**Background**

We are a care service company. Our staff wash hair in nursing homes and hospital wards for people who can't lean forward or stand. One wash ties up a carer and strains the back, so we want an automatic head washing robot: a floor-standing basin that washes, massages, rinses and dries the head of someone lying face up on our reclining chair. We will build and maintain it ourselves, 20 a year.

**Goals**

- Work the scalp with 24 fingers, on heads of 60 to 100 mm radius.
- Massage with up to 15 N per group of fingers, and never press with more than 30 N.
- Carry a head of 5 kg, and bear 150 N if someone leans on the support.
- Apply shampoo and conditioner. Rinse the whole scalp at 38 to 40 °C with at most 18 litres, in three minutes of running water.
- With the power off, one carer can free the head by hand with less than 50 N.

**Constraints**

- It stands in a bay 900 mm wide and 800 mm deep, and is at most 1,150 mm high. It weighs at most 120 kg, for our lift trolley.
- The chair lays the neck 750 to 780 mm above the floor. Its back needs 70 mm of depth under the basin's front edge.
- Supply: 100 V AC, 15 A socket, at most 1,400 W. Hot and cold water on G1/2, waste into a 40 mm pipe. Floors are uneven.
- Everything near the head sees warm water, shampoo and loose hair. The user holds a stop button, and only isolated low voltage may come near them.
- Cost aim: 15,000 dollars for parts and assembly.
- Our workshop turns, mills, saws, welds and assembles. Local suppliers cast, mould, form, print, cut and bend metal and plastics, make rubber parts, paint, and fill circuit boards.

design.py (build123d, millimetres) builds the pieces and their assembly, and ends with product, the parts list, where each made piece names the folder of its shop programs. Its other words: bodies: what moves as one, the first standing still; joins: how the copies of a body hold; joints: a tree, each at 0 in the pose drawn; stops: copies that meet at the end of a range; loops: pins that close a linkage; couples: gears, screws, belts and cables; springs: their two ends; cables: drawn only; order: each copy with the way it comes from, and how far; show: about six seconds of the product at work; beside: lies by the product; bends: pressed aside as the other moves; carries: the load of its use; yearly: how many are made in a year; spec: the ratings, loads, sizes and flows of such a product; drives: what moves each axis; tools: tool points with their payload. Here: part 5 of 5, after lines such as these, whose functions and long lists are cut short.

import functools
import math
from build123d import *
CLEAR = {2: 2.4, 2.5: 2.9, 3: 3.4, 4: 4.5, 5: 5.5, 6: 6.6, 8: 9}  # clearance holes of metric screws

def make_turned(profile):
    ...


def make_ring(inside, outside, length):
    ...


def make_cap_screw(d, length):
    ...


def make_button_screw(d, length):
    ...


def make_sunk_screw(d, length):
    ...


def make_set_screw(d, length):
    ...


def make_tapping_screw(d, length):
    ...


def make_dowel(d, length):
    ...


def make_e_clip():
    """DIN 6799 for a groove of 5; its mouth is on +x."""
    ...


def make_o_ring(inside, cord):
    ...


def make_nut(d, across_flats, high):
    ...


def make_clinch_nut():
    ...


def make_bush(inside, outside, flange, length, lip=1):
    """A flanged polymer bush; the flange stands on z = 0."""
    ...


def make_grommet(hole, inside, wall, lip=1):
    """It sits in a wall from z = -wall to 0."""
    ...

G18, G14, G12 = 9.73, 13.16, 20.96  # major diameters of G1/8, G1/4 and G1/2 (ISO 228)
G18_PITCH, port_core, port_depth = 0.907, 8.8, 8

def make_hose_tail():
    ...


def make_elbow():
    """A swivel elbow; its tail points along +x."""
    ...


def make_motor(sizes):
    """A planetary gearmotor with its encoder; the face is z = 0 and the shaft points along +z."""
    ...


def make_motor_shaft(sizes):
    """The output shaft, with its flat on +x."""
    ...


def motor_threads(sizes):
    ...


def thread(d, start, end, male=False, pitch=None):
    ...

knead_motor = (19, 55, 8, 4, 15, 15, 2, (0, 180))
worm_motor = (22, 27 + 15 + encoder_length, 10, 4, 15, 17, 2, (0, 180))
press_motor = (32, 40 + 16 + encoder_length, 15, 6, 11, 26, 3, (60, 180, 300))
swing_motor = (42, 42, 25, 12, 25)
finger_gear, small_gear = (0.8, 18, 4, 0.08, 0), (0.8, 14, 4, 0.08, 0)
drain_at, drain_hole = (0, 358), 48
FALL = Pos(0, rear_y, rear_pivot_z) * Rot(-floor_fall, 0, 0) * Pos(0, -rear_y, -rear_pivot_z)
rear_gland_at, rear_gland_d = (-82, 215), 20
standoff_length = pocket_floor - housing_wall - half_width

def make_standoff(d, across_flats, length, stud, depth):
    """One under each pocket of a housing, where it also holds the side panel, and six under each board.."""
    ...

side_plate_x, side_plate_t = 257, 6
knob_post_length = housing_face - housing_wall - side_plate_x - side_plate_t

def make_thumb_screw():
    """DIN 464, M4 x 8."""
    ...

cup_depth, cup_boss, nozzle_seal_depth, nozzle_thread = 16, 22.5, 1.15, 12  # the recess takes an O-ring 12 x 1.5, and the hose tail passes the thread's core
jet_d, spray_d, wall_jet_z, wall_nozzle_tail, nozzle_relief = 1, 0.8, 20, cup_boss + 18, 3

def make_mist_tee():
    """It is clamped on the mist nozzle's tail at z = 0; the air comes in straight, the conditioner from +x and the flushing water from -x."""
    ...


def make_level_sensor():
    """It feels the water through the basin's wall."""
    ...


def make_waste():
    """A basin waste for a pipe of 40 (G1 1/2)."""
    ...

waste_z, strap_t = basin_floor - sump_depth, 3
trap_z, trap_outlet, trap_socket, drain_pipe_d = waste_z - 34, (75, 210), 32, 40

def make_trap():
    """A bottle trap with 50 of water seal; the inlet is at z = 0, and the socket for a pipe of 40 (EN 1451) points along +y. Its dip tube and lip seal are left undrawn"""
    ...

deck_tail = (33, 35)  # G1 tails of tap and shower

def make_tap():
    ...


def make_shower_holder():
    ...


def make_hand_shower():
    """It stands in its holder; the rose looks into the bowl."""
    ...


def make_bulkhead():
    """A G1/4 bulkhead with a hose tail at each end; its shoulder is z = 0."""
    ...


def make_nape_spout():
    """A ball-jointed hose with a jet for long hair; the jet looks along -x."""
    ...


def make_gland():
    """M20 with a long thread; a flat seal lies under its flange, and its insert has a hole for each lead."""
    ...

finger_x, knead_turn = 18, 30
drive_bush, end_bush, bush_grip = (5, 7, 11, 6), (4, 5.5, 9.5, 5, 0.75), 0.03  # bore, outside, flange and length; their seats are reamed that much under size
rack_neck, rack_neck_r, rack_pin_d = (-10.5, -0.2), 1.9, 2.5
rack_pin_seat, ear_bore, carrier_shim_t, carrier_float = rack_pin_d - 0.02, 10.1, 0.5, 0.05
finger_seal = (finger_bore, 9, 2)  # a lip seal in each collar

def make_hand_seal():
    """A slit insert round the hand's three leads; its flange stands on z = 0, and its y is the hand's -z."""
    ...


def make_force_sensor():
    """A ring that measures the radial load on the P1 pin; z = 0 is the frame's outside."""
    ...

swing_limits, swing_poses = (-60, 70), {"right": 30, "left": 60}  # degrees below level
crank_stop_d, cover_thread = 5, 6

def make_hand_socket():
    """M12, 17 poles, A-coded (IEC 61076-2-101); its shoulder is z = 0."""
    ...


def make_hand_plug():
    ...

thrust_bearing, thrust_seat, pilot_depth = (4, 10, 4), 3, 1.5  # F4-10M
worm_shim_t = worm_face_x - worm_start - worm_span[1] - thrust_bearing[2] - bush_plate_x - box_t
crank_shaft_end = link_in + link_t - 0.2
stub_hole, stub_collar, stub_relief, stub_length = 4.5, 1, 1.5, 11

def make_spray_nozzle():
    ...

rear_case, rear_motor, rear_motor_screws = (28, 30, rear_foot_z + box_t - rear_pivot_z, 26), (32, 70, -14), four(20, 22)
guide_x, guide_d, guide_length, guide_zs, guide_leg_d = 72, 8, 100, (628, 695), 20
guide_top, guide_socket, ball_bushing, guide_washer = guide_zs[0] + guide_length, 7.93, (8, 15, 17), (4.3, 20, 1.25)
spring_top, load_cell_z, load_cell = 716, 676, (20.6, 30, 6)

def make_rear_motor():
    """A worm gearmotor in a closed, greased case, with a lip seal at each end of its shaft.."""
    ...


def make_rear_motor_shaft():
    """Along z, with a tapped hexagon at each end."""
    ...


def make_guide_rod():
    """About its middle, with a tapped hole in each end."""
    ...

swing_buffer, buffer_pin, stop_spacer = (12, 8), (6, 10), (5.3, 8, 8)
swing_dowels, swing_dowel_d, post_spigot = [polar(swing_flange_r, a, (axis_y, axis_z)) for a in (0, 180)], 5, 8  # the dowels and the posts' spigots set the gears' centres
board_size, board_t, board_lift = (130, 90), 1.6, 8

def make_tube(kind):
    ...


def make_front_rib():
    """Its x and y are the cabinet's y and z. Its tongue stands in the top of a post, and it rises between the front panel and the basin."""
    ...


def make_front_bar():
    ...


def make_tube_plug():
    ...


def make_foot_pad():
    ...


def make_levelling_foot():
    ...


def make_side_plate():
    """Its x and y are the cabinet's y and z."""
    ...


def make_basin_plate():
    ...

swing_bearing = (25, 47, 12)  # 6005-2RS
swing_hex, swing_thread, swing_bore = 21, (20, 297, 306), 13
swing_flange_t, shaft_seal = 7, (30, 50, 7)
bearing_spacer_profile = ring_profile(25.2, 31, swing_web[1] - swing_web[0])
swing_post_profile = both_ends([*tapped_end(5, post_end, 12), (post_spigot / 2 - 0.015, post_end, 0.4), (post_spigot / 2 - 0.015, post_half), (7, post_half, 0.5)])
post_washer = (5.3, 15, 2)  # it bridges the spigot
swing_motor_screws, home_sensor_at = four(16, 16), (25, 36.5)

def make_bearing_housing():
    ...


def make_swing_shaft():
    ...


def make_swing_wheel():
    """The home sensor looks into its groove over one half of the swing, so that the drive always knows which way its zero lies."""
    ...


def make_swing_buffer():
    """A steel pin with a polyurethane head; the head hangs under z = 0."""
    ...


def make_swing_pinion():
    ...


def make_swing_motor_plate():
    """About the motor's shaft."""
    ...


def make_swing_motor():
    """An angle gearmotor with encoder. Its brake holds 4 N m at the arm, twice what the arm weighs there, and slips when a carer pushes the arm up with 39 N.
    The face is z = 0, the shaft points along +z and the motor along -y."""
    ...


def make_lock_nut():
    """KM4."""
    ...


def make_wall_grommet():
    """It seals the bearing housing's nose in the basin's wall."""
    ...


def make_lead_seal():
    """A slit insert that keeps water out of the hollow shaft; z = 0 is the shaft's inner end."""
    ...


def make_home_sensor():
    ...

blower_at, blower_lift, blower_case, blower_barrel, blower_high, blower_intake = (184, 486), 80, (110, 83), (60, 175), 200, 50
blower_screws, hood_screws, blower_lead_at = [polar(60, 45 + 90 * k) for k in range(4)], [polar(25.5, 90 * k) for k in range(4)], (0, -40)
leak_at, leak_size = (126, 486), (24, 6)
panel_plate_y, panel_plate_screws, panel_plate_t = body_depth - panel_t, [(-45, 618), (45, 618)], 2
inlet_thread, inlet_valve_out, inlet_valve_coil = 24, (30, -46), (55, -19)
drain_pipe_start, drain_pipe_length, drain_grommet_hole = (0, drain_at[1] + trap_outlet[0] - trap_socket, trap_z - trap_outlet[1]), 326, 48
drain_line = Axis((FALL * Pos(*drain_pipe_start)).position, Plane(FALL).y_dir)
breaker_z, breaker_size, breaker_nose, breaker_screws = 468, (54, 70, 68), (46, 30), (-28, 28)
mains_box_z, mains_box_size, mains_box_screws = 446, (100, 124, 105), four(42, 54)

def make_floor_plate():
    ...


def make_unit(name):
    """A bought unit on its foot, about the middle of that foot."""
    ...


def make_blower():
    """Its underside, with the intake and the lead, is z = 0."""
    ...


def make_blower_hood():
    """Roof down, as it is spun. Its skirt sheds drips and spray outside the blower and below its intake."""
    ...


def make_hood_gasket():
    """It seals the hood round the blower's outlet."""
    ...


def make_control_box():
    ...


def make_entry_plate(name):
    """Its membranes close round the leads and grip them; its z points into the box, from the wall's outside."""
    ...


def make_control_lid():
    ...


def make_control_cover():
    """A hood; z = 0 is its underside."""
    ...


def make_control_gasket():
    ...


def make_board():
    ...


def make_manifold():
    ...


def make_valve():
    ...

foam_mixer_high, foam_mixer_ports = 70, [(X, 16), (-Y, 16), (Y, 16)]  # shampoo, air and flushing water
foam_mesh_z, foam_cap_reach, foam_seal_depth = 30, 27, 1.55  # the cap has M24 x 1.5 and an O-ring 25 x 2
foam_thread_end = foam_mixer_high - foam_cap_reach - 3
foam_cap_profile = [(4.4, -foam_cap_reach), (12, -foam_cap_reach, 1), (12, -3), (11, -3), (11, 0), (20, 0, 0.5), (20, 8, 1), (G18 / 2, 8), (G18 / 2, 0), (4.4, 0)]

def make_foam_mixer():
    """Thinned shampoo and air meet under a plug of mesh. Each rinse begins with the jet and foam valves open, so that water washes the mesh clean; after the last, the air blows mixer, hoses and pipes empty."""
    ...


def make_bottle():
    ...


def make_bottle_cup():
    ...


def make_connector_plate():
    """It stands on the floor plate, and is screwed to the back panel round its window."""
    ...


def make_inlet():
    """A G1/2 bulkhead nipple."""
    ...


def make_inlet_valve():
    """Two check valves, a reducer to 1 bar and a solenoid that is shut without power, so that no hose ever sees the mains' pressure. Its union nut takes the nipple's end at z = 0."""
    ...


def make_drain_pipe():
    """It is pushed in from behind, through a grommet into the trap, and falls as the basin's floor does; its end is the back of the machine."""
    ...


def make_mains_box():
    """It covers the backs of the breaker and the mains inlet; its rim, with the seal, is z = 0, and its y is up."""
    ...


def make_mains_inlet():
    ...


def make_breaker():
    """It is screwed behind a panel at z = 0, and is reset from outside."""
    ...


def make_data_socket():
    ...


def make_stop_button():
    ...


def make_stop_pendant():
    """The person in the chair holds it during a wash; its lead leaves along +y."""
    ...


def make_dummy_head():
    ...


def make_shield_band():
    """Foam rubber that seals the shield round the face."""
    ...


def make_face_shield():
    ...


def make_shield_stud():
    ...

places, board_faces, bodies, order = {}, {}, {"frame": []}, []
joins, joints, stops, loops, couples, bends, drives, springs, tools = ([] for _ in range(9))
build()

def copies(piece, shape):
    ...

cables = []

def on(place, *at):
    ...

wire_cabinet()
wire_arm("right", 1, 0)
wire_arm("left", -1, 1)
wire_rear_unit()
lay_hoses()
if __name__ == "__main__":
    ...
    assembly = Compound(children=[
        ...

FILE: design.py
        *copies("Rail", make_tube("rail")),  # Rail
        *copies("Cross tube", make_tube("cross")),  # Cross tube
        *copies("Front post", make_tube("post")),  # Front post
        *copies("Front rib", make_front_rib()),  # Front rib
        *copies("Front bar", make_front_bar()),  # Front bar
        *copies("Foot pad", make_foot_pad()),  # Foot pad
        *copies("Side plate", make_side_plate()),  # Side plate
        *copies("Basin plate", make_basin_plate()),  # Basin plate
        *copies("Floor plate", make_floor_plate()),  # Floor plate
        *copies("Bearing housing", make_bearing_housing()),  # Bearing housing
        *copies("Swing shaft", make_swing_shaft()),  # Swing shaft
        *copies("Bearing spacer", make_turned(bearing_spacer_profile)),  # Bearing spacer
        *copies("Swing wheel", make_swing_wheel()),  # Swing wheel
        *copies("Swing pinion", make_swing_pinion()),  # Swing pinion
        *copies("Swing motor plate", make_swing_motor_plate()),  # Swing motor plate
        *copies("Swing post", make_turned(swing_post_profile)),  # Swing post
        *copies("Control box", make_control_box()),  # Control box
        *copies("Control lid", make_control_lid()),  # Control lid
        *copies("Control cover", make_control_cover()),  # Control cover
        *copies("Control gasket", make_control_gasket()),  # Control gasket
        *copies("Connector plate", make_connector_plate()),  # Connector plate
        *copies("Blower hood", make_blower_hood()),  # Blower hood
        *copies("Hood gasket", make_hood_gasket()),  # Hood gasket
        *copies("Servo board", make_board()),  # Servo board
        *copies("Main board", make_board()),  # Main board
        *copies("Face shield", make_face_shield()),  # Face shield
        *copies("Shield band", make_shield_band()),  # Shield band
        *copies("Manifold", make_manifold()),  # Manifold
        *copies("Foam mixer", make_foam_mixer()),  # Foam mixer
        *copies("Foam cap", make_turned(foam_cap_profile)),  # Foam cap
        *copies("Bottle cup", make_bottle_cup()),  # Bottle cup
        *copies("Lid screw", make_tapping_screw(2.2, 9.5)),  # Lid screw
        *copies("Cover screw", make_tapping_screw(2.9, 9.5)),  # Cover screw
        *copies("Grille screw", make_tapping_screw(2.9, 16)),  # Grille screw
        *copies("Motor screw", make_cap_screw(2, 8)),  # Motor screw
        *copies("Cap screw M3x8", make_cap_screw(3, 8)),  # Cap screw M3x8
        *copies("Cap screw M3x10", make_cap_screw(3, 10)),  # Cap screw M3x10
        *copies("Cap screw M4x12", make_cap_screw(4, 12)),  # Cap screw M4x12
        *copies("Cap screw M4x10", make_cap_screw(4, 10)),  # Cap screw M4x10
        *copies("Worm motor screw", make_cap_screw(2, 10)),  # Worm motor screw
        *copies("Cap screw M4x35", make_cap_screw(4, 35)),  # Cap screw M4x35
        *copies("Cap screw M5x12", make_cap_screw(5, 12)),  # Cap screw M5x12
        *copies("Cap screw M5x20", make_cap_screw(5, 20)),  # Cap screw M5x20
        *copies("Cap screw M4x14", make_cap_screw(4, 14)),  # Cap screw M4x14
        *copies("Cap screw M6x16", make_cap_screw(6, 16)),  # Cap screw M6x16
        *copies("Button screw M3x6", make_button_screw(3, 6)),  # Button screw M3x6
        *copies("Button screw M3x8", make_button_screw(3, 8)),  # Button screw M3x8
        *copies("Button screw M3x16", make_button_screw(3, 16)),  # Button screw M3x16
        *copies("Button screw M4x6", make_button_screw(4, 6)),  # Button screw M4x6
        *copies("Button screw M4x8", make_button_screw(4, 8)),  # Button screw M4x8
        *copies("Earth screw", make_button_screw(4, 8)),  # Earth screw
        *copies("Crank screw", make_button_screw(4, 10)),  # Crank screw
        *copies("Sunk screw M3x12", make_sunk_screw(3, 12)),  # Sunk screw M3x12
        *copies("Sunk screw M3x20", make_sunk_screw(3, 20)),  # Sunk screw M3x20
        *copies("Sunk screw M4", make_sunk_screw(4, 12)),  # Sunk screw M4
        *copies("Sensor nut", make_nut(8, 13, 4)),  # Sensor nut
        *copies("Clinch nut", make_clinch_nut()),  # Clinch nut
        *copies("Plain washer M4", make_ring(4.3, 9, 0.8)),  # Plain washer M4
        *copies("Set screw M3", make_set_screw(3, 3)),  # Set screw M3
        *copies("Set screw M5x5", make_set_screw(5, 5)),  # Set screw M5x5
        *copies("Set screw M6x12", make_set_screw(6, 12)),  # Set screw M6x12
        *copies("Rocker pin", make_dowel(2, 14)),  # Rocker pin
        *copies("Rack pin", make_dowel(rack_pin_d, 10)),  # Rack pin
        *copies("Cross pin", make_dowel(3, 16)),  # Cross pin
        *copies("Stop pin", make_dowel(4, 16)),  # Stop pin
        *copies("E-clip", make_e_clip()),  # E-clip
        *copies("Pipe seal", make_o_ring(10, 1.5)),  # Pipe seal
        *copies("Nozzle seal", make_o_ring(nozzle_thread, 1.5)),  # Nozzle seal
        *copies("Foam seal", make_o_ring(25, 2)),  # Foam seal
        *copies("Press stop", make_dowel(4, 12)),  # Press stop
        *copies("Crank stop", make_dowel(crank_stop_d, 18)),  # Crank stop
        *copies("Housing dowel", make_dowel(swing_dowel_d, 12)),  # Housing dowel
        *copies("Swing buffer", make_swing_buffer()),  # Swing buffer
        *copies("Stop spacer", make_ring(*stop_spacer)),  # Stop spacer
        *copies("Cable gland", make_gland()),  # Cable gland
        *copies("Rack bush", make_bush(8, 10, 15, 10.5)),  # Rack bush
        *copies("Tie rod bush", make_bush(8, 10, 15, 6)),  # Tie rod bush
        *copies("Shaft bush", make_bush(10, 12, 18, 7)),  # Shaft bush
        *copies("Pin bush", make_bush(6, 8, 12, 6)),  # Pin bush
        *copies("Drive shaft bush", make_bush(*drive_bush)),  # Drive shaft bush
        *copies("Drive end bush", make_bush(*end_bush)),  # Drive end bush
        *copies("Worm bush", make_bush(4, 5.5, 9.5, 6, 0.75)),  # Worm bush
        *copies("Guide bush", make_ring(*ball_bushing)),  # Guide bush
        *copies("Bearing outer ring", make_ring(32.2, *swing_bearing[1:])),  # Bearing outer ring
        *copies("Bearing inner ring", make_ring(swing_bearing[0], 32, swing_bearing[2])),  # Bearing inner ring
        *copies("Thrust bearing seat", make_ring(4.2, thrust_bearing[1], thrust_bearing[2] / 2)),  # Thrust bearing seat
        *copies("Thrust bearing race", make_ring(thrust_bearing[0], 9.8, thrust_bearing[2] / 2)),  # Thrust bearing race
        *copies("Washer M4", make_ring(4.3, 12, 1)),  # Washer M4
        *copies("Washer M5", make_ring(*post_washer)),  # Washer M5
        *copies("Washer M3", make_ring(3.2, 9, 0.8)),  # Washer M3
        *copies("Carrier shim", make_ring(10.1, 16, carrier_shim_t)),  # Carrier shim
        *copies("Worm shim", make_ring(4.1, 8, worm_shim_t)),  # Worm shim
        *copies("Knead motor", make_motor(knead_motor)),  # Knead motor
        *copies("Knead motor shaft", make_motor_shaft(knead_motor)),  # Knead motor shaft
        *copies("Worm motor", make_motor(worm_motor)),  # Worm motor
        *copies("Worm motor shaft", make_motor_shaft(worm_motor)),  # Worm motor shaft
        *copies("Press motor", make_motor(press_motor)),  # Press motor
        *copies("Press motor shaft", make_motor_shaft(press_motor)),  # Press motor shaft
        *copies("Swing motor", make_swing_motor()),  # Swing motor
        *copies("Swing motor shaft", make_motor_shaft(swing_motor)),  # Swing motor shaft
        *copies("Rear motor", make_rear_motor()),  # Rear motor
        *copies("Rear motor shaft", make_rear_motor_shaft()),  # Rear motor shaft
        *copies("Force sensor", make_force_sensor()),  # Force sensor
        *copies("Hand socket", make_hand_socket()),  # Hand socket
        *copies("Hand plug", make_hand_plug()),  # Hand plug
        *copies("Load cell", make_ring(*load_cell)),  # Load cell
        *copies("Home sensor", make_home_sensor()),  # Home sensor
        *copies("Level sensor", make_level_sensor()),  # Level sensor
        *copies("Leak probe", make_ring(CLEAR[4], *leak_size)),  # Leak probe
        *copies("Lock nut", make_lock_nut()),  # Lock nut
        *copies("Shaft seal", make_ring(*shaft_seal)),  # Shaft seal
        *copies("Finger seal", make_ring(finger_seal[0] - 0.1, *finger_seal[1:])),  # Finger seal
        *copies("Wall grommet", make_wall_grommet()),  # Wall grommet
        *copies("Lead seal", make_lead_seal()),  # Lead seal
        *copies("Hand seal", make_hand_seal()),  # Hand seal
        *copies("Sealing washer", make_ring(5.3, 10, 1)),  # Sealing washer
        *copies("Cover washer", make_ring(4.3, 9, 1)),  # Cover washer
        *copies("Thumb screw", make_thumb_screw()),  # Thumb screw
        *copies("Guide screw", make_button_screw(4, 8)),  # Guide screw
        *copies("Guide rod", make_guide_rod()),  # Guide rod
        *copies("Guide washer", make_ring(*guide_washer)),  # Guide washer
        *copies("Spray nozzle", make_spray_nozzle()),  # Spray nozzle
        *copies("Hose tail", make_hose_tail()),  # Hose tail
        *copies("Hose elbow", make_elbow()),  # Hose elbow
        *copies("Check elbow", make_elbow()),  # Check elbow
        *copies("Earth lug", make_ring(4.3, 9, 1)),  # Earth lug
        *copies("Hose bulkhead", make_bulkhead()),  # Hose bulkhead
        *copies("Bulkhead nut", make_nut(G14, 19, 5)),  # Bulkhead nut
        *copies("Nape spout", make_nape_spout()),  # Nape spout
        *copies("Mist tee", make_mist_tee()),  # Mist tee
        *copies("Gland nut", make_nut(rear_gland_d, 26, 6)),  # Gland nut
        *copies("Socket nut", make_nut(12, 15, 3.5)),  # Socket nut
        *copies("Tap", make_tap()),  # Tap
        *copies("Shower holder", make_shower_holder()),  # Shower holder
        *copies("Hand shower", make_hand_shower()),  # Hand shower
        *copies("Deck nut", make_nut(deck_tail[0], 41, 8)),  # Deck nut
        *copies("Waste", make_waste()),  # Waste
        *copies("Waste nut", make_nut(47.8, 56, 8)),  # Waste nut
        *copies("Trap", make_trap()),  # Trap
        *copies("Drain pipe", make_drain_pipe()),  # Drain pipe
        *copies("Drain grommet", make_grommet(drain_grommet_hole, drain_pipe_d - 0.6, panel_plate_t)),  # Drain grommet
        *copies("Water inlet", make_inlet()),  # Water inlet
        *copies("Inlet valve", make_inlet_valve()),  # Inlet valve
        *copies("Inlet nut", make_nut(G12, 26, 6)),  # Inlet nut
        *copies("Mains inlet", make_mains_inlet()),  # Mains inlet
        *copies("Mains box", make_mains_box()),  # Mains box
        *copies("Data socket", make_data_socket()),  # Data socket
        *copies("Pendant socket", make_data_socket()),  # Pendant socket
        *copies("Pendant plug", make_hand_plug()),  # Pendant plug
        *copies("Stop button", make_stop_button()),  # Stop button
        *copies("Stop pendant", make_stop_pendant()),  # Stop pendant
        *copies("Button nut", make_nut(22, 27, 6)),  # Button nut
        *copies("Levelling foot", make_levelling_foot()),  # Levelling foot
        *copies("Tube plug", make_tube_plug()),  # Tube plug
        *copies("Cable bush", make_bush(11, swing_bore + 0.4, 17, 10, 1.5)),  # Cable bush
        *copies("Standoff", make_standoff(4, 7, standoff_length, 7, 10)),  # Standoff
        *copies("Board standoff", make_standoff(3, 5.5, board_lift, 6, 6)),  # Board standoff
        *copies("Blower post", make_standoff(4, 7, blower_lift, 7, 10)),  # Blower post
        *copies("Cable grommet", make_grommet(22, 18, side_plate_t)),  # Cable grommet
        *copies("Mains entry", make_entry_plate("Mains entry")),  # Mains entry
        *copies("Signal entry", make_entry_plate("Signal entry")),  # Signal entry
        *copies("Solenoid valve", make_valve()),  # Solenoid valve
        *copies("Foam mesh", make_turned([(0, 0), (11, 0), (11, 13), (0, 13)])),  # Foam mesh
        *copies("Bottle", make_bottle()),  # Bottle
        *copies("Dummy head", make_dummy_head()),  # Dummy head
        *copies("Shield stud", make_shield_stud()),  # Shield stud
        *copies("Shampoo pump", make_unit("Shampoo pump")),  # Shampoo pump
        *copies("Conditioner pump", make_unit("Conditioner pump")),  # Conditioner pump
        *copies("Air pump", make_unit("Air pump")),  # Air pump
        *copies("Blower", make_blower()),  # Blower
        *copies("Mixing valve", make_unit("Mixing valve")),  # Mixing valve
        *copies("Power supply", make_unit("Power supply")),  # Power supply
        *copies("Heater relay", make_unit("Heater relay")),  # Heater relay
        *copies("Breaker", make_breaker()),  # Breaker
        *copies("Contactor", make_unit("Contactor")),  # Contactor
    ])


def made(material, finish, **more):
    return {"material": material, "finish": finish, **more}


def bought(name, finish=None, material=None, grams=None, threads=None):
    return {key: value for key, value in zip(("bought", "finish", "material", "grams", "threads"), (name, finish, material, grams, threads)) if value}


pieces = {
    "Basin": made("ABS", "#74767d paint"),
    "Right housing": made("ABS", "#b4b6bd paint"),
    "Left housing": made("ABS", "#b4b6bd paint"),
    "Right cap": made("PA12", "#b4b6bd paint"),
    "Left cap": made("PA12", "#b4b6bd paint"),
    "Housing gasket": made("foam", "black rubber"),
    "Knob": made("aluminium 6061-T6", "aluminium", threads=[thread(8, (0, 0, 0), (0, 0, 14))]),
    "Knob post": made("stainless steel 303", "stainless steel", threads=[thread(6, (0, 0, 0), (0, 0, 12)), thread(8, (0, 0, knob_post_length + 2.5), (0, 0, knob_post_length + 15), True)]),
    "Right upper panel": made("aluminium 5052-H32", "#1d2b52 paint"),
    "Left upper panel": made("aluminium 5052-H32", "#1d2b52 paint"),
    "Right lower panel": made("aluminium 5052-H32", "#1d2b52 paint"),
    "Left lower panel": made("aluminium 5052-H32", "#1d2b52 paint"),
    "Back panel": made("aluminium 5052-H32", "#1d2b52 paint"),
    "Bottle door": made("aluminium 5052-H32", "#1d2b52 paint"),
    "Front panel": made("aluminium 5052-H32", "#aeacb2 paint"),
    "Hatch": made("aluminium 5052-H32", "#26262a paint"),
    "Rating plate": made("stainless steel 304", "stainless steel"),
    "Neck pad": made("foam", "black rubber"),
    "Grille": made("PA12", "#6c6e74 paint"),
    "Air box": made("PA12", "white plastic"),
    "Nozzle cup": made("ABS", "#5d5f66 plastic", threads=[thread(nozzle_thread, (0, 0, -cup_depth - nozzle_seal_depth), (0, 0, -cup_depth - cup_boss))]),
    "Wall nozzle": made("acetal (POM)", "white plastic", threads=[thread(nozzle_thread, (0, 0, -nozzle_relief), (0, 0, -cup_boss), True)]),
    "Strainer": made("stainless steel 304", "#3a3a40 paint"),
    "Waste strap": made("stainless steel 304", "stainless steel"),
    "Hand frame": made("PA12", "#c9c9c6 plastic"),
    "Hand cover": made("PA12", "white plastic"),
    "Carrier": made("PA12", "#d9d9d4 plastic"),
    "Carrier lid": made("PA12", "#d9d9d4 plastic"),
    "Rack": made("stainless steel 303", "stainless steel"),
    "Idler": made("phosphor bronze", "bronze"),
    "Finger gear": made("stainless steel 303", "stainless steel"),
    "Drive shaft": made("stainless steel 303", "stainless steel"),
    "Drive gear": made("stainless steel 303", "stainless steel"),
    "Hand pinion": made("phosphor bronze", "bronze"),
    "Knead pinion": made("phosphor bronze", "bronze"),
    "Rocker": made("PA12", "#8fbfd2 plastic"),
    "Finger": made("silicone", "#7fb8d0 plastic"),
    "Finger film": made("silicone", "clear"),
    "Boot": made("silicone", "white plastic"),
    "Rear boot": made("silicone", "white plastic"),
    "Hand gasket": made("foam", "black rubber"),
    "Arm base": made("aluminium 6061-T6", "aluminium"),
    "Gear side plate": made("aluminium 6061-T6", "aluminium"),
    "Plain side plate": made("aluminium 6061-T6", "aluminium"),
    "Inner box cover": made("PA12", "#8b8a90 paint"),
    "Outer box cover": made("PA12", "#8b8a90 paint"),
    "Box sleeve": made("silicone", "#55565c plastic"),
    "Press motor plate": made("stainless steel 304", "stainless steel"),
    "Press spacer": made("aluminium 6061-T6", "aluminium"),
    "Worm motor plate": made("aluminium 6061-T6", "aluminium"),
    "Worm bush plate": made("aluminium 6061-T6", "aluminium"),
    "Worm": made("stainless steel 303", "stainless steel"),
    "Worm wheel": bought("throated worm wheel, module 1, 30 teeth, for three starts, bronze, bore 10 with cross hole", "bronze", "phosphor bronze"),
    "Press wheel": made("brass C360", "brass"),
    "Press pinion": made("stainless steel 303", "stainless steel"),
    "Crank shaft": made("stainless steel 303", "stainless steel"),
    "Press link": made("aluminium 6061-T6", "aluminium"),
    "Elbow link": made("aluminium 6061-T6", "aluminium"),
    "Coupler": made("aluminium 6061-T6", "aluminium"),
    "Crank": made("aluminium 6061-T6", "aluminium"),
    "Hand pin": made("stainless steel 303", "stainless steel"),
    "Crank pin": made("stainless steel 303", "stainless steel"),
    "Tie rod": made("stainless steel 303", "stainless steel"),
    "Upper guard": made("PA12", "#c6c5c4 plastic"),
    "Lower guard": made("PA12", "#c6c5c4 plastic"),
    "Right brow pipe": made("stainless steel 304", "stainless steel"),
    "Left brow pipe": made("stainless steel 304", "stainless steel"),
    "Right nape pipe": made("stainless steel 304", "stainless steel"),
    "Left nape pipe": made("stainless steel 304", "stainless steel"),
    "Nozzle stub": made("stainless steel 304", "stainless steel", threads=[thread(5, (0, 0, stub_relief), (0, 0, stub_length), True)]),
    "Foot sleeve": made("stainless steel 303", "stainless steel"),
    "Pipe plug": made("stainless steel 304", "stainless steel"),
    "Pipe flange": made("stainless steel 304", "stainless steel"),
    "Rear foot": made("aluminium 6061-T6", "aluminium"),
    "Rear gasket": made("foam", "black rubber"),
    "Rear ear": made("stainless steel 304", "stainless steel"),
    "Rear base": made("PA12", "#e6e5de plastic"),
    "Rear cup": made("PA12", "#f0efe6 plastic"),
    "Rear spring": made("stainless steel 304", "stainless steel"),
    "Rail": made("stainless steel 304", "stainless steel"),
    "Cross tube": made("stainless steel 304", "stainless steel"),
    "Front post": made("stainless steel 304", "stainless steel"),
    "Front rib": made("stainless steel 304", "stainless steel"),
    "Front bar": made("stainless steel 304", "stainless steel"),
    "Foot pad": made("stainless steel 304", "stainless steel"),
    "Side plate": made("stainless steel 304", "stainless steel"),
    "Basin plate": made("stainless steel 304", "stainless steel"),
    "Floor plate": made("stainless steel 304", "stainless steel"),
    "Bearing housing": made("aluminium 6061-T6", "aluminium"),
    "Swing shaft": made("stainless steel 303", "stainless steel", threads=[thread(20, (0, 0, swing_thread[1]), (0, 0, swing_thread[2]), True, 1)]),
    "Bearing spacer": made("stainless steel 303", "stainless steel"),
    "Swing wheel": made("steel C45", "blackened steel"),
    "Swing pinion": made("alloy steel 42CrMo4", "blackened steel"),
    "Swing motor plate": made("stainless steel 304", "stainless steel"),
    "Swing post": made("aluminium 6061-T6", "aluminium"),
    "Control box": made("galvanised steel DX51D", "zinc steel"),
    "Control lid": made("galvanised steel DX51D", "zinc steel"),
    "Control cover": made("galvanised steel DX51D", "zinc steel"),
    "Control gasket": made("foam", "black rubber"),
    "Connector plate": made("stainless steel 304", "stainless steel"),
    "Blower hood": made("aluminium 3003-H14", "aluminium"),
    "Hood gasket": made("silicone", "#b0502f plastic"),
    "Servo board": made("FR4", "green plastic"),
    "Main board": made("FR4", "green plastic"),
    "Face shield": made("PET", "clear"),
    "Shield band": made("foam", "black rubber"),
    "Manifold": made("aluminium 6061-T6", "aluminium"),
    "Foam mixer": made("aluminium 6061-T6", "aluminium", threads=[thread(24, (0, 0, foam_mixer_high - foam_seal_depth), (0, 0, foam_thread_end), pitch=1.5)]),
    "Foam cap": made("aluminium 6061-T6", "aluminium", threads=[thread(24, (0, 0, -3), (0, 0, -foam_cap_reach), True, 1.5)]),
    "Bottle cup": made("PA12", "white plastic"),
    "Lid screw": bought("TAPPING 2.2x9.5", "stainless steel", "stainless steel 304"),
    "Cover screw": bought("TAPPING 2.9x9.5", "stainless steel", "stainless steel 304"),
    "Grille screw": bought("TAPPING 2.9x16", "stainless steel", "stainless steel 304"),
    "Motor screw": bought("ISO4762 M2x8", "stainless steel", "stainless steel 304"),
    "Cap screw M3x8": bought("ISO4762 M3x8", "stainless steel", "stainless steel 304"),
    "Cap screw M3x10": bought("ISO4762 M3x10", "stainless steel", "stainless steel 304"),
    "Cap screw M4x12": bought("ISO4762 M4x12", "stainless steel", "stainless steel 304"),
    "Cap screw M4x10": bought("ISO4762 M4x10", "stainless steel", "stainless steel 304"),
    "Worm motor screw": bought("ISO4762 M2x10", "stainless steel", "stainless steel 304"),
    "Cap screw M4x35": bought("ISO4762 M4x35", "stainless steel", "stainless steel 304"),
    "Cap screw M5x12": bought("ISO4762 M5x12", "stainless steel", "stainless steel 304"),
    "Cap screw M5x20": bought("ISO4762 M5x20", "stainless steel", "stainless steel 304"),
    "Cap screw M4x14": bought("ISO4762 M4x14", "stainless steel", "stainless steel 304"),
    "Cap screw M6x16": bought("ISO4762 M6x16", "stainless steel", "stainless steel 304"),
    "Button screw M3x6": bought("ISO7380 M3x6", "stainless steel", "stainless steel 304"),
    "Button screw M3x8": bought("ISO7380 M3x8", "stainless steel", "stainless steel 304"),
    "Button screw M3x16": bought("ISO7380 M3x16", "stainless steel", "stainless steel 304"),
    "Button screw M4x6": bought("ISO7380 M4x6", "stainless steel", "stainless steel 304"),
    "Button screw M4x8": bought("ISO7380 M4x8", "stainless steel", "stainless steel 304"),
    "Earth screw": bought("ISO7380 M4x8", "stainless steel", "stainless steel 304"),
    "Crank screw": bought("ISO7380 M4x10", "stainless steel", "stainless steel 304"),
    "Sunk screw M3x12": bought("ISO10642 M3x12", "stainless steel", "stainless steel 304"),
    "Sunk screw M3x20": bought("ISO10642 M3x20", "stainless steel", "stainless steel 304"),
    "Sunk screw M4": bought("ISO10642 M4x12", "stainless steel", "stainless steel 304"),
    "Sensor nut": bought("ISO4035 M8x1", "stainless steel", "stainless steel 304"),
    "Clinch nut": bought("CLINCH M4", "stainless steel", "stainless steel 304"),
    "Plain washer M4": bought("ISO7089 M4", "stainless steel", "stainless steel 304"),
    "Set screw M3": bought("ISO4026 M3x3", "stainless steel", "stainless steel 304"),
    "Set screw M5x5": bought("ISO4026 M5x5", "stainless steel", "stainless steel 304"),
    "Set screw M6x12": bought("ISO4026 M6x12", "stainless steel", "stainless steel 304"),
    "Rocker pin": bought("ISO2338 2x14", "stainless steel", "stainless steel 304"),
    "Rack pin": bought("ISO2338 2.5x10", "stainless steel", "stainless steel 304"),
    "Cross pin": bought("ISO2338 3x16", "stainless steel", "stainless steel 304"),
    "Stop pin": bought("ISO2338 4x16", "stainless steel", "stainless steel 304"),
    "E-clip": bought("DIN6799 5", "stainless steel", "stainless steel 304"),
    "Pipe seal": bought("ORING 10x1.5", "black rubber", "rubber EPDM"),
    "Nozzle seal": bought("ORING 12x1.5", "black rubber", "rubber EPDM"),
    "Foam seal": bought("ORING 25x2", "black rubber", "rubber EPDM"),
    "Press stop": bought("ISO2338 4x12", "stainless steel", "stainless steel 304"),
    "Crank stop": bought("ISO2338 5x18", "stainless steel", "stainless steel 304"),
    "Housing dowel": bought("ISO2338 5x12", "stainless steel", "stainless steel 304"),
    "Swing buffer": bought("press-in stop pin 6, hardened and ground to +0.004 / +0.012, with bonded polyurethane head 12 x 8", "black rubber", "stainless steel 420", grams=5),
    "Stop spacer": bought("spacer sleeve 5.3 x 8 x 8, stainless", "stainless steel", "stainless steel 304"),
    "Cable gland": bought("cable gland M20 x 1.5, long thread, with flat seal and insert for four leads, IP68", "grey plastic", "PA6", grams=14, threads=[thread(rear_gland_d, (0, 0, 0), (0, 0, -14), True, 1.5)]),
    "Rack bush": bought("flanged plain bush 8 x 10 x 10.5, polymer", "#3a3a3e plastic", "acetal (POM)"),
    "Tie rod bush": bought("flanged plain bush 8 x 10 x 6, polymer", "#3a3a3e plastic", "acetal (POM)"),
    "Shaft bush": bought("flanged plain bush 10 x 12 x 7 with lip seal, polymer", "#3a3a3e plastic", "acetal (POM)"),
    "Pin bush": bought("flanged plain bush 6 x 8 x 6, polymer", "#3a3a3e plastic", "acetal (POM)"),
    "Drive shaft bush": bought("flanged plain bush 5 x 7 x 6, polymer", "#3a3a3e plastic", "acetal (POM)"),
    "Drive end bush": bought("flanged plain bush 4 x 5.5 x 5, polymer", "#3a3a3e plastic", "acetal (POM)"),
    "Worm bush": bought("flanged plain bush 4 x 5.5 x 6, polymer", "#3a3a3e plastic", "acetal (POM)"),
    "Guide bush": bought("linear ball bushing 8 x 15 x 17, stainless, with seals", "stainless steel", "stainless steel 420", grams=11),
    "Bearing outer ring": bought("ball bearing 6005-2RS, 25 x 47 x 12", "steel", "bearing steel 100Cr6", grams=58),
    "Bearing inner ring": bought("ball bearing 6005-2RS, 25 x 47 x 12", "steel", "bearing steel 100Cr6", grams=22),
    "Thrust bearing seat": bought("thrust ball bearing F4-10M, 4 x 10 x 4, stainless", "stainless steel", "stainless steel 420"),
    "Thrust bearing race": bought("thrust ball bearing F4-10M, 4 x 10 x 4, stainless", "stainless steel", "stainless steel 420"),
    "Washer M4": bought("large washer ISO 7093 M4, A2", "stainless steel", "stainless steel 304"),
    "Washer M5": bought("heavy washer DIN 7349 M5, A2", "stainless steel", "stainless steel 304"),
    "Washer M3": bought("large washer ISO 7093 M3, A2", "stainless steel", "stainless steel 304"),
    "Carrier shim": bought("shim ring DIN 988 10 x 16 x 0.5, A2", "stainless steel", "stainless steel 304"),
    "Worm shim": bought("shim ring DIN 988 4 x 8 x 0.5, A2", "stainless steel", "stainless steel 304"),
    "Knead motor": bought("geared DC motor 19 mm, 24 V 10 W, planetary 89:1, with encoder, sealed IP67", "dark grey paint", grams=75, threads=motor_threads(knead_motor)),
    "Knead motor shaft": bought("geared DC motor 19 mm, 24 V 10 W, planetary 89:1, with encoder, sealed IP67", "steel", "stainless steel 420"),
    "Worm motor": bought("geared flat brushless motor 22 mm, 24 V 10 W, two-stage planetary 44:1, with encoder", "dark grey paint", grams=105, threads=motor_threads(worm_motor)),
    "Worm motor shaft": bought("geared flat brushless motor 22 mm, 24 V 10 W, two-stage planetary 44:1, with encoder", "steel", "stainless steel 420"),
    "Press motor": bought("geared flat brushless motor 32 mm, 24 V 15 W, three-stage planetary 111:1, with encoder", "dark grey paint", grams=270, threads=motor_threads(press_motor)),
    "Press motor shaft": bought("geared flat brushless motor 32 mm, 24 V 15 W, three-stage planetary 111:1, with encoder", "steel", "stainless steel 420"),
    "Swing motor": bought("angle-geared DC motor 42 mm, 24 V 60 W, bevel and planetary 60:1, with encoder and a friction brake of 14 mN m", "black paint", grams=1450, threads=[thread(4, (*at, 0), (*at, -10)) for at in swing_motor_screws]),
    "Swing motor shaft": bought("angle-geared DC motor 42 mm, 24 V 60 W, bevel and planetary 60:1, with encoder and a friction brake of 14 mN m", "steel", "stainless steel 420"),
    "Rear motor": bought("worm-geared brushless motor 32 mm, 24 V 15 W, 1000:1, 8 N m, double shaft 12, with encoder, sealed IP69K", "dark grey paint", grams=720, threads=[thread(4, (*at, rear_case[2]), (*at, rear_case[2] + 10)) for at in rear_motor_screws]),
    "Rear motor shaft": bought("worm-geared brushless motor 32 mm, 24 V 15 W, 1000:1, 8 N m, double shaft 12, with encoder, sealed IP69K", "stainless steel", "stainless steel 316", threads=[thread(4, (0, 0, side * crank_shaft_end), (0, 0, side * (crank_shaft_end - 10.5))) for side in (1, -1)]),
    "Force sensor": bought("radial force sensor ring, 100 N, sealed", "stainless steel", grams=12),
    "Hand socket": bought("panel socket M12, 17 poles, sealed IP67", "stainless steel", grams=14, threads=[thread(12, (0, 0, 0), (0, 0, -9), True, 1), thread(12, (0, 0, 5), (0, 0, 14), True, 1)]),
    "Hand plug": bought("moulded plug M12, 17 poles, sealed IP67", "grey plastic", grams=16, threads=[thread(12, (0, 0, 6), (0, 0, 14), pitch=1)]),
    "Load cell": bought("ring load cell, 100 N, sealed", "stainless steel", grams=15),
    "Home sensor": bought("inductive sensor M8, 24 V", "nickel", grams=15, threads=[thread(8, (0, 0, 0), (0, 0, 26), True, 1)]),
    "Level sensor": bought("capacitive level sensor for plastic walls, 24 V, IP67", "black plastic", "ABS", grams=15),
    "Leak probe": bought("water leak probe for floors, 24 V, IP67", "black plastic", "ABS", grams=8),
    "Lock nut": bought("shaft lock nut KM4, M20 x 1", "steel", "steel C45", grams=19, threads=[thread(20, (0, 0, 0), (0, 0, 6), pitch=1)]),
    "Shaft seal": bought("radial shaft seal 30 x 50 x 7, double lip, NBR", "black rubber", "rubber NBR", grams=16),
    "Finger seal": bought("lip sealing ring 5 x 9 x 2, NBR", "black rubber", "rubber NBR"),
    "Wall grommet": bought("pipe grommet for a hole of 70 and a pipe of 58, EPDM", "black rubber", "rubber EPDM"),
    "Lead seal": bought("slit sealing insert 13 for five cables, EPDM", "black rubber", "rubber EPDM"),
    "Hand seal": bought("slit sealing insert 10 for three cables, EPDM", "grey plastic", "rubber EPDM"),
    "Sealing washer": bought("bonded sealing washer M5, A2 and EPDM", "stainless steel", "stainless steel 304"),
    "Cover washer": bought("bonded sealing washer M4, A2 and EPDM", "stainless steel", "stainless steel 304"),
    "Thumb screw": bought("knurled thumb screw DIN 464 M4 x 8, A2", "stainless steel", "stainless steel 304", threads=[thread(4, (0, 0, 0), (0, 0, -8), True)]),
    "Guide screw": bought("ISO7380 M4x8", "stainless steel", "stainless steel 304"),
    "Guide rod": bought("linear shaft 8 g6 x 100, stainless, hardened and ground, tapped M4 at both ends", "stainless steel", "stainless steel 420", threads=[thread(4, (0, 0, side * guide_length / 2), (0, 0, side * (guide_length / 2 - 10))) for side in (1, -1)]),
    "Guide washer": bought("fender washer 4.3 x 20 x 1.25, A2", "stainless steel", "stainless steel 304"),
    "Spray nozzle": bought("spray cap M5, orifice 0.8, acetal", "white plastic", "acetal (POM)", grams=1, threads=[thread(5, (0, 0, 0), (0, 0, stub_length + 0.8), pitch=0.8)]),
    "Hose tail": bought("hose tail G1/8 x 8, stainless", "stainless steel", "stainless steel 316", grams=9, threads=[thread(G18, (0, 0, 0), (0, 0, -6), True, G18_PITCH)]),
    "Hose elbow": bought("swivel elbow G1/8 x 8, stainless", "stainless steel", "stainless steel 316", threads=[thread(G18, (0, 0, 0), (0, 0, -6), True, G18_PITCH)]),
    "Check elbow": bought("swivel elbow G1/8 x 8 with check valve, stainless", "stainless steel", "stainless steel 316", threads=[thread(G18, (0, 0, 0), (0, 0, -6), True, G18_PITCH)]),
    "Earth lug": bought("ring terminal M4 with lock washer, for the earth wire", "tin", "copper"),
    "Hose bulkhead": bought("bulkhead hose fitting G1/4 x 8 with seal", "stainless steel", "stainless steel 316", grams=32, threads=[thread(G14, (0, 0, 0), (0, 0, -16), True, 1.337)]),
    "Bulkhead nut": bought("back nut G1/4", "stainless steel", "stainless steel 316", grams=7, threads=[thread(G14, (0, 0, 0), (0, 0, 5), pitch=1.337)]),
    "Nape spout": bought("ball-jointed hose G1/4 with jet 1.0 and seal", "#77787c plastic", "acetal (POM)", grams=32, threads=[thread(G14, (0, 0, 0), (0, 0, -16), True, 1.337)]),
    "Mist tee": bought("moulded hose cross 8 x 8 x 8 x 4 with a check valve in each inlet, EPDM", "black rubber", "rubber EPDM"),
    "Gland nut": bought("lock nut M20 x 1.5", "grey plastic", "PA6", grams=2, threads=[thread(rear_gland_d, (0, 0, 0), (0, 0, 6), pitch=1.5)]),
    "Socket nut": bought("lock nut M12 x 1.5", "grey plastic", "PA6", grams=1, threads=[thread(12, (0, 0, 0), (0, 0, 3.5), pitch=1.5)]),
    "Tap": bought("single-lever shower valve, deck mounted, with seal", "chrome", "brass CW617N", grams=1500, threads=[thread(deck_tail[0], (0, 0, 0), (0, 0, -deck_tail[1]), True, 2.309)]),
    "Shower holder": bought("deck holder for a pull-out shower, with seal", "black paint", "brass CW617N", grams=380, threads=[thread(deck_tail[0], (0, 0, 0), (0, 0, -deck_tail[1]), True, 2.309)]),
    "Hand shower": bought("salon hand shower", "black plastic", "ABS", grams=160),
    "Deck nut": bought("back nut G1", "brass", "brass CW617N", grams=40, threads=[thread(deck_tail[0], (0, 0, 0), (0, 0, 8), pitch=2.309)]),
    "Waste": bought("basin waste G1 1/2 with seal", "stainless steel", "stainless steel 304", grams=190, threads=[thread(47.8, (0, 0, 0), (0, 0, -50), True, 2.309)]),
    "Waste nut": bought("back nut G1 1/2", "white plastic", "PP", grams=12, threads=[thread(47.8, (0, 0, 0), (0, 0, 8), pitch=2.309)]),
    "Trap": bought("bottle trap G1 1/2 with a lip-sealed socket for a pipe of 40", "white plastic", "PP", grams=190, threads=[thread(47.8, (0, 0, 0), (0, 0, -16), pitch=2.309)]),
    "Drain pipe": bought("push-fit waste pipe 40 x 1.8, EN 1451", "white plastic", "PP"),
    "Drain grommet": bought("pipe grommet for a hole of 48 and a pipe of 40, EPDM", "black rubber", "rubber EPDM"),
    "Water inlet": bought("bulkhead nipple G1/2", "brass", "brass CW617N", grams=110, threads=[thread(G12, (0, 0, 0), (0, 0, -inlet_thread), True, 1.814)]),
    "Inlet valve": bought("inlet solenoid valve G1/2, 24 V 5 W, normally shut, with double check valve and pressure reducer 1 bar", "brass", "brass CW617N", grams=420, threads=[thread(G12, (0, 0, 0), (0, 0, 10), pitch=1.814)]),
    "Inlet nut": bought("back nut G1/2", "brass", "brass CW617N", grams=14, threads=[thread(G12, (0, 0, 0), (0, 0, 6), pitch=1.814)]),
    "Mains inlet": bought("appliance inlet IEC 60320 C20, 16 A, snap-in", "black plastic", "PA6", grams=18),
    "Mains box": bought("terminal cover box 100 x 124 x 105 with rim seal and membrane entries, IP65", "light grey plastic", "ABS V0", threads=[thread(4, (*at, 0), (*at, 10)) for at in mains_box_screws]),
    "Data socket": bought("panel socket M12, 4 poles, for the monitor", "nickel", grams=20, threads=[thread(12, (0, 0, 0), (0, 0, -16), True, 1.5)]),
    "Pendant socket": bought("panel socket M12, 4 poles, B-coded, for the stop pendant", "nickel", grams=20, threads=[thread(12, (0, 0, 0), (0, 0, -16), True, 1.5), thread(12, (0, 0, 4), (0, 0, 14), True, 1)]),
    "Pendant plug": bought("moulded plug M12, 4 poles, B-coded, on the pendant's lead", "black plastic", grams=16, threads=[thread(12, (0, 0, 6), (0, 0, 14), pitch=1)]),
    "Stop button": bought("emergency stop button 22 mm, two break contacts", "red plastic", grams=60, threads=[thread(22, (0, 0, 0), (0, 0, -14), True, 1.5)]),
    "Stop pendant": bought("hand-held emergency stop, two break contacts, IP65, with 2 m of lead", "red plastic", grams=180),
    "Button nut": bought("ring nut M22 x 1.5", "black plastic", "PA6", grams=3, threads=[thread(22, (0, 0, 0), (0, 0, 6), pitch=1.5)]),
    "Levelling foot": bought("levelling foot M12 x 50", "stainless steel", "stainless steel 304", grams=130, threads=[thread(12, (0, 0, 18), (0, 0, 50), True, 1.75)]),
    "Tube plug": bought("ribbed end plug for tube 30 x 30 x 3", "black plastic", "LDPE"),
    "Cable bush": bought("cable bush 13 x 11", "black rubber", "rubber EPDM"),
    "Standoff": bought("hexagon standoff M4 x 30, male and female, A2", "stainless steel", "stainless steel 303", threads=[thread(4, (0, 0, 0), (0, 0, -7), True), thread(4, (0, 0, standoff_length), (0, 0, standoff_length - 10))]),
    "Board standoff": bought("hexagon standoff M3 x 8, male and female, brass", "nickel", "brass C360", threads=[thread(3, (0, 0, 0), (0, 0, -6), True), thread(3, (0, 0, board_lift), (0, 0, board_lift - 6))]),
    "Blower post": bought("hexagon standoff M4 x 80, male and female, A2", "stainless steel", "stainless steel 303", threads=[thread(4, (0, 0, 0), (0, 0, -7), True), thread(4, (0, 0, blower_lift), (0, 0, blower_lift - 10))]),

    "Cable grommet": bought("grommet 22 x 18", "black rubber", "rubber EPDM"),
    "Mains entry": bought("snap-in membrane entry plate for five leads, IP65, TPE", "grey plastic", "TPE"),
    "Signal entry": bought("snap-in membrane entry plate for nineteen leads, IP65, TPE", "grey plastic", "TPE"),
    "Solenoid valve": bought("solenoid valve 2/2 for manifolds, 24 V 5 W, with seals", "black plastic", grams=210),
    "Foam mesh": bought("knitted mesh plug 22 x 13, stainless", "stainless steel", grams=6),
    "Bottle": bought("bottle 750 ml", "white plastic", "HDPE"),
    "Dummy head": bought("hairdresser's practice head", "#e0b888 plastic", "foam", grams=800),
    "Shield stud": bought("snap stud 9 for a hole of 4", "nickel", "PA6"),
    "Shampoo pump": bought("peristaltic dosing pump 24 V 6 W", "blue plastic", grams=330),
    "Conditioner pump": bought("peristaltic dosing pump 24 V 6 W", "blue plastic", grams=330),
    "Air pump": bought("twin-head diaphragm air pump 24 V 20 W, 0.6 bar", "dark grey paint", grams=1100),
    "Blower": bought("hot air blower 100 V 900 W with thermostat and thermal fuse", "dark grey paint", grams=2200, threads=[thread(4, (*at, blower_barrel[1]), (*at, blower_barrel[1] - 10)) for at in hood_screws]),
    "Mixing valve": bought("thermostatic mixing valve G1/2, 38 to 40 C, with temperature sensor", "brass", "brass CW617N", grams=1100),
    "Power supply": bought("medical power supply 100 V AC to 24 V 500 W", "aluminium", grams=1400),
    "Heater relay": bought("solid state relay 100 V 15 A, input 24 V", "black plastic", grams=110),
    "Breaker": bought("earth leakage breaker 100 V 15 A 15 mA, for panels", "light grey plastic", grams=280, threads=[thread(4, (0, y, 0), (0, y, -8)) for y in breaker_screws]),
    "Contactor": bought("safety contactor, four poles 25 A, coil 24 V 3 W", "dark grey plastic", grams=380),
}
pieces["Dummy head"]["prop"] = True
for name, piece in pieces.items():
    if "bought" not in piece:
        piece["folder"] = name.lower().replace(" ", "_")


OPEN, NEAR, BESIDE, ACROSS_MIDDLE = (0, 0, 0), (14, 26, -4), (25.6, 52, -14), (24.6, 20, -1)


def stroke(right, left, hands, rear, way, seconds):
    move = {f"{unit} knead": round(knead_turn * finger_gear[1] / small_gear[1], 1) * way for unit in ("right", "left", "rear")} | {"rear swing": rear}
    for word, swing in (("right", right), ("left", left)):
        move |= {f"{word} swing": swing_poses[word] - swing, **{f"{word} {axis}": value for axis, value in zip(("press", "extension", "P1"), hands)}}
    return {"move": move, "seconds": seconds}


product = {
    "name": "Head washing robot with 24 fingers",
    "yearly": 20,
    "pieces": pieces,
    "bodies": bodies,
    "joins": joins,
    "joints": joints,
    "stops": stops,
    "loops": loops,
    "couples": couples,
    "bends": bends,
    "springs": springs,
    "drives": drives,
    "tools": tools,
    "cables": cables,
    "order": order,
    "beside": ["Stop pendant-1"],
    "carries": [{"on": ["Rear cup-1"], "newtons": 150}],
    "show": [
        stroke(20, 20, NEAR, -15, -1, 0.5), stroke(20, 20, BESIDE, 0, 1, 0.5), stroke(-15, -15, BESIDE, 15, -1, 0.5), stroke(-50, -50, BESIDE, 0, 1, 0.5),
        stroke(20, -50, BESIDE, -18, -1, 0.8), stroke(25, -50, ACROSS_MIDDLE, 0, 1, 0.6), stroke(20, -50, BESIDE, 15, -1, 0.6),
        stroke(-50, 20, BESIDE, -12, 1, 0.8), stroke(-50, 25, ACROSS_MIDDLE, 5, -1, 0.6), stroke(-40, 25, OPEN, 15, 1, 0.5), stroke(*swing_poses.values(), OPEN, 0, 0, 0.8),
    ],
    "spec": {
        "size": [810, 723, 1045], "grams": 100000, "volts": 100, "watts": 1400,
        "flows": [
            {"of": "water", "bar": 1, "bore": spray_d, "in": list(on(places["Hose tail"][-1], 0, 0, 18)), "out": list(on(places["Spray nozzle"][-3], 0, 0, 12.4))},
            {"of": "water", "bar": 0.05, "bore": 30, "in": list(on(FALL, *drain_at, waste_z - 5)), "out": list(drain_line.position + drain_line.direction * (drain_pipe_length - 10))},
        ],
    },
}
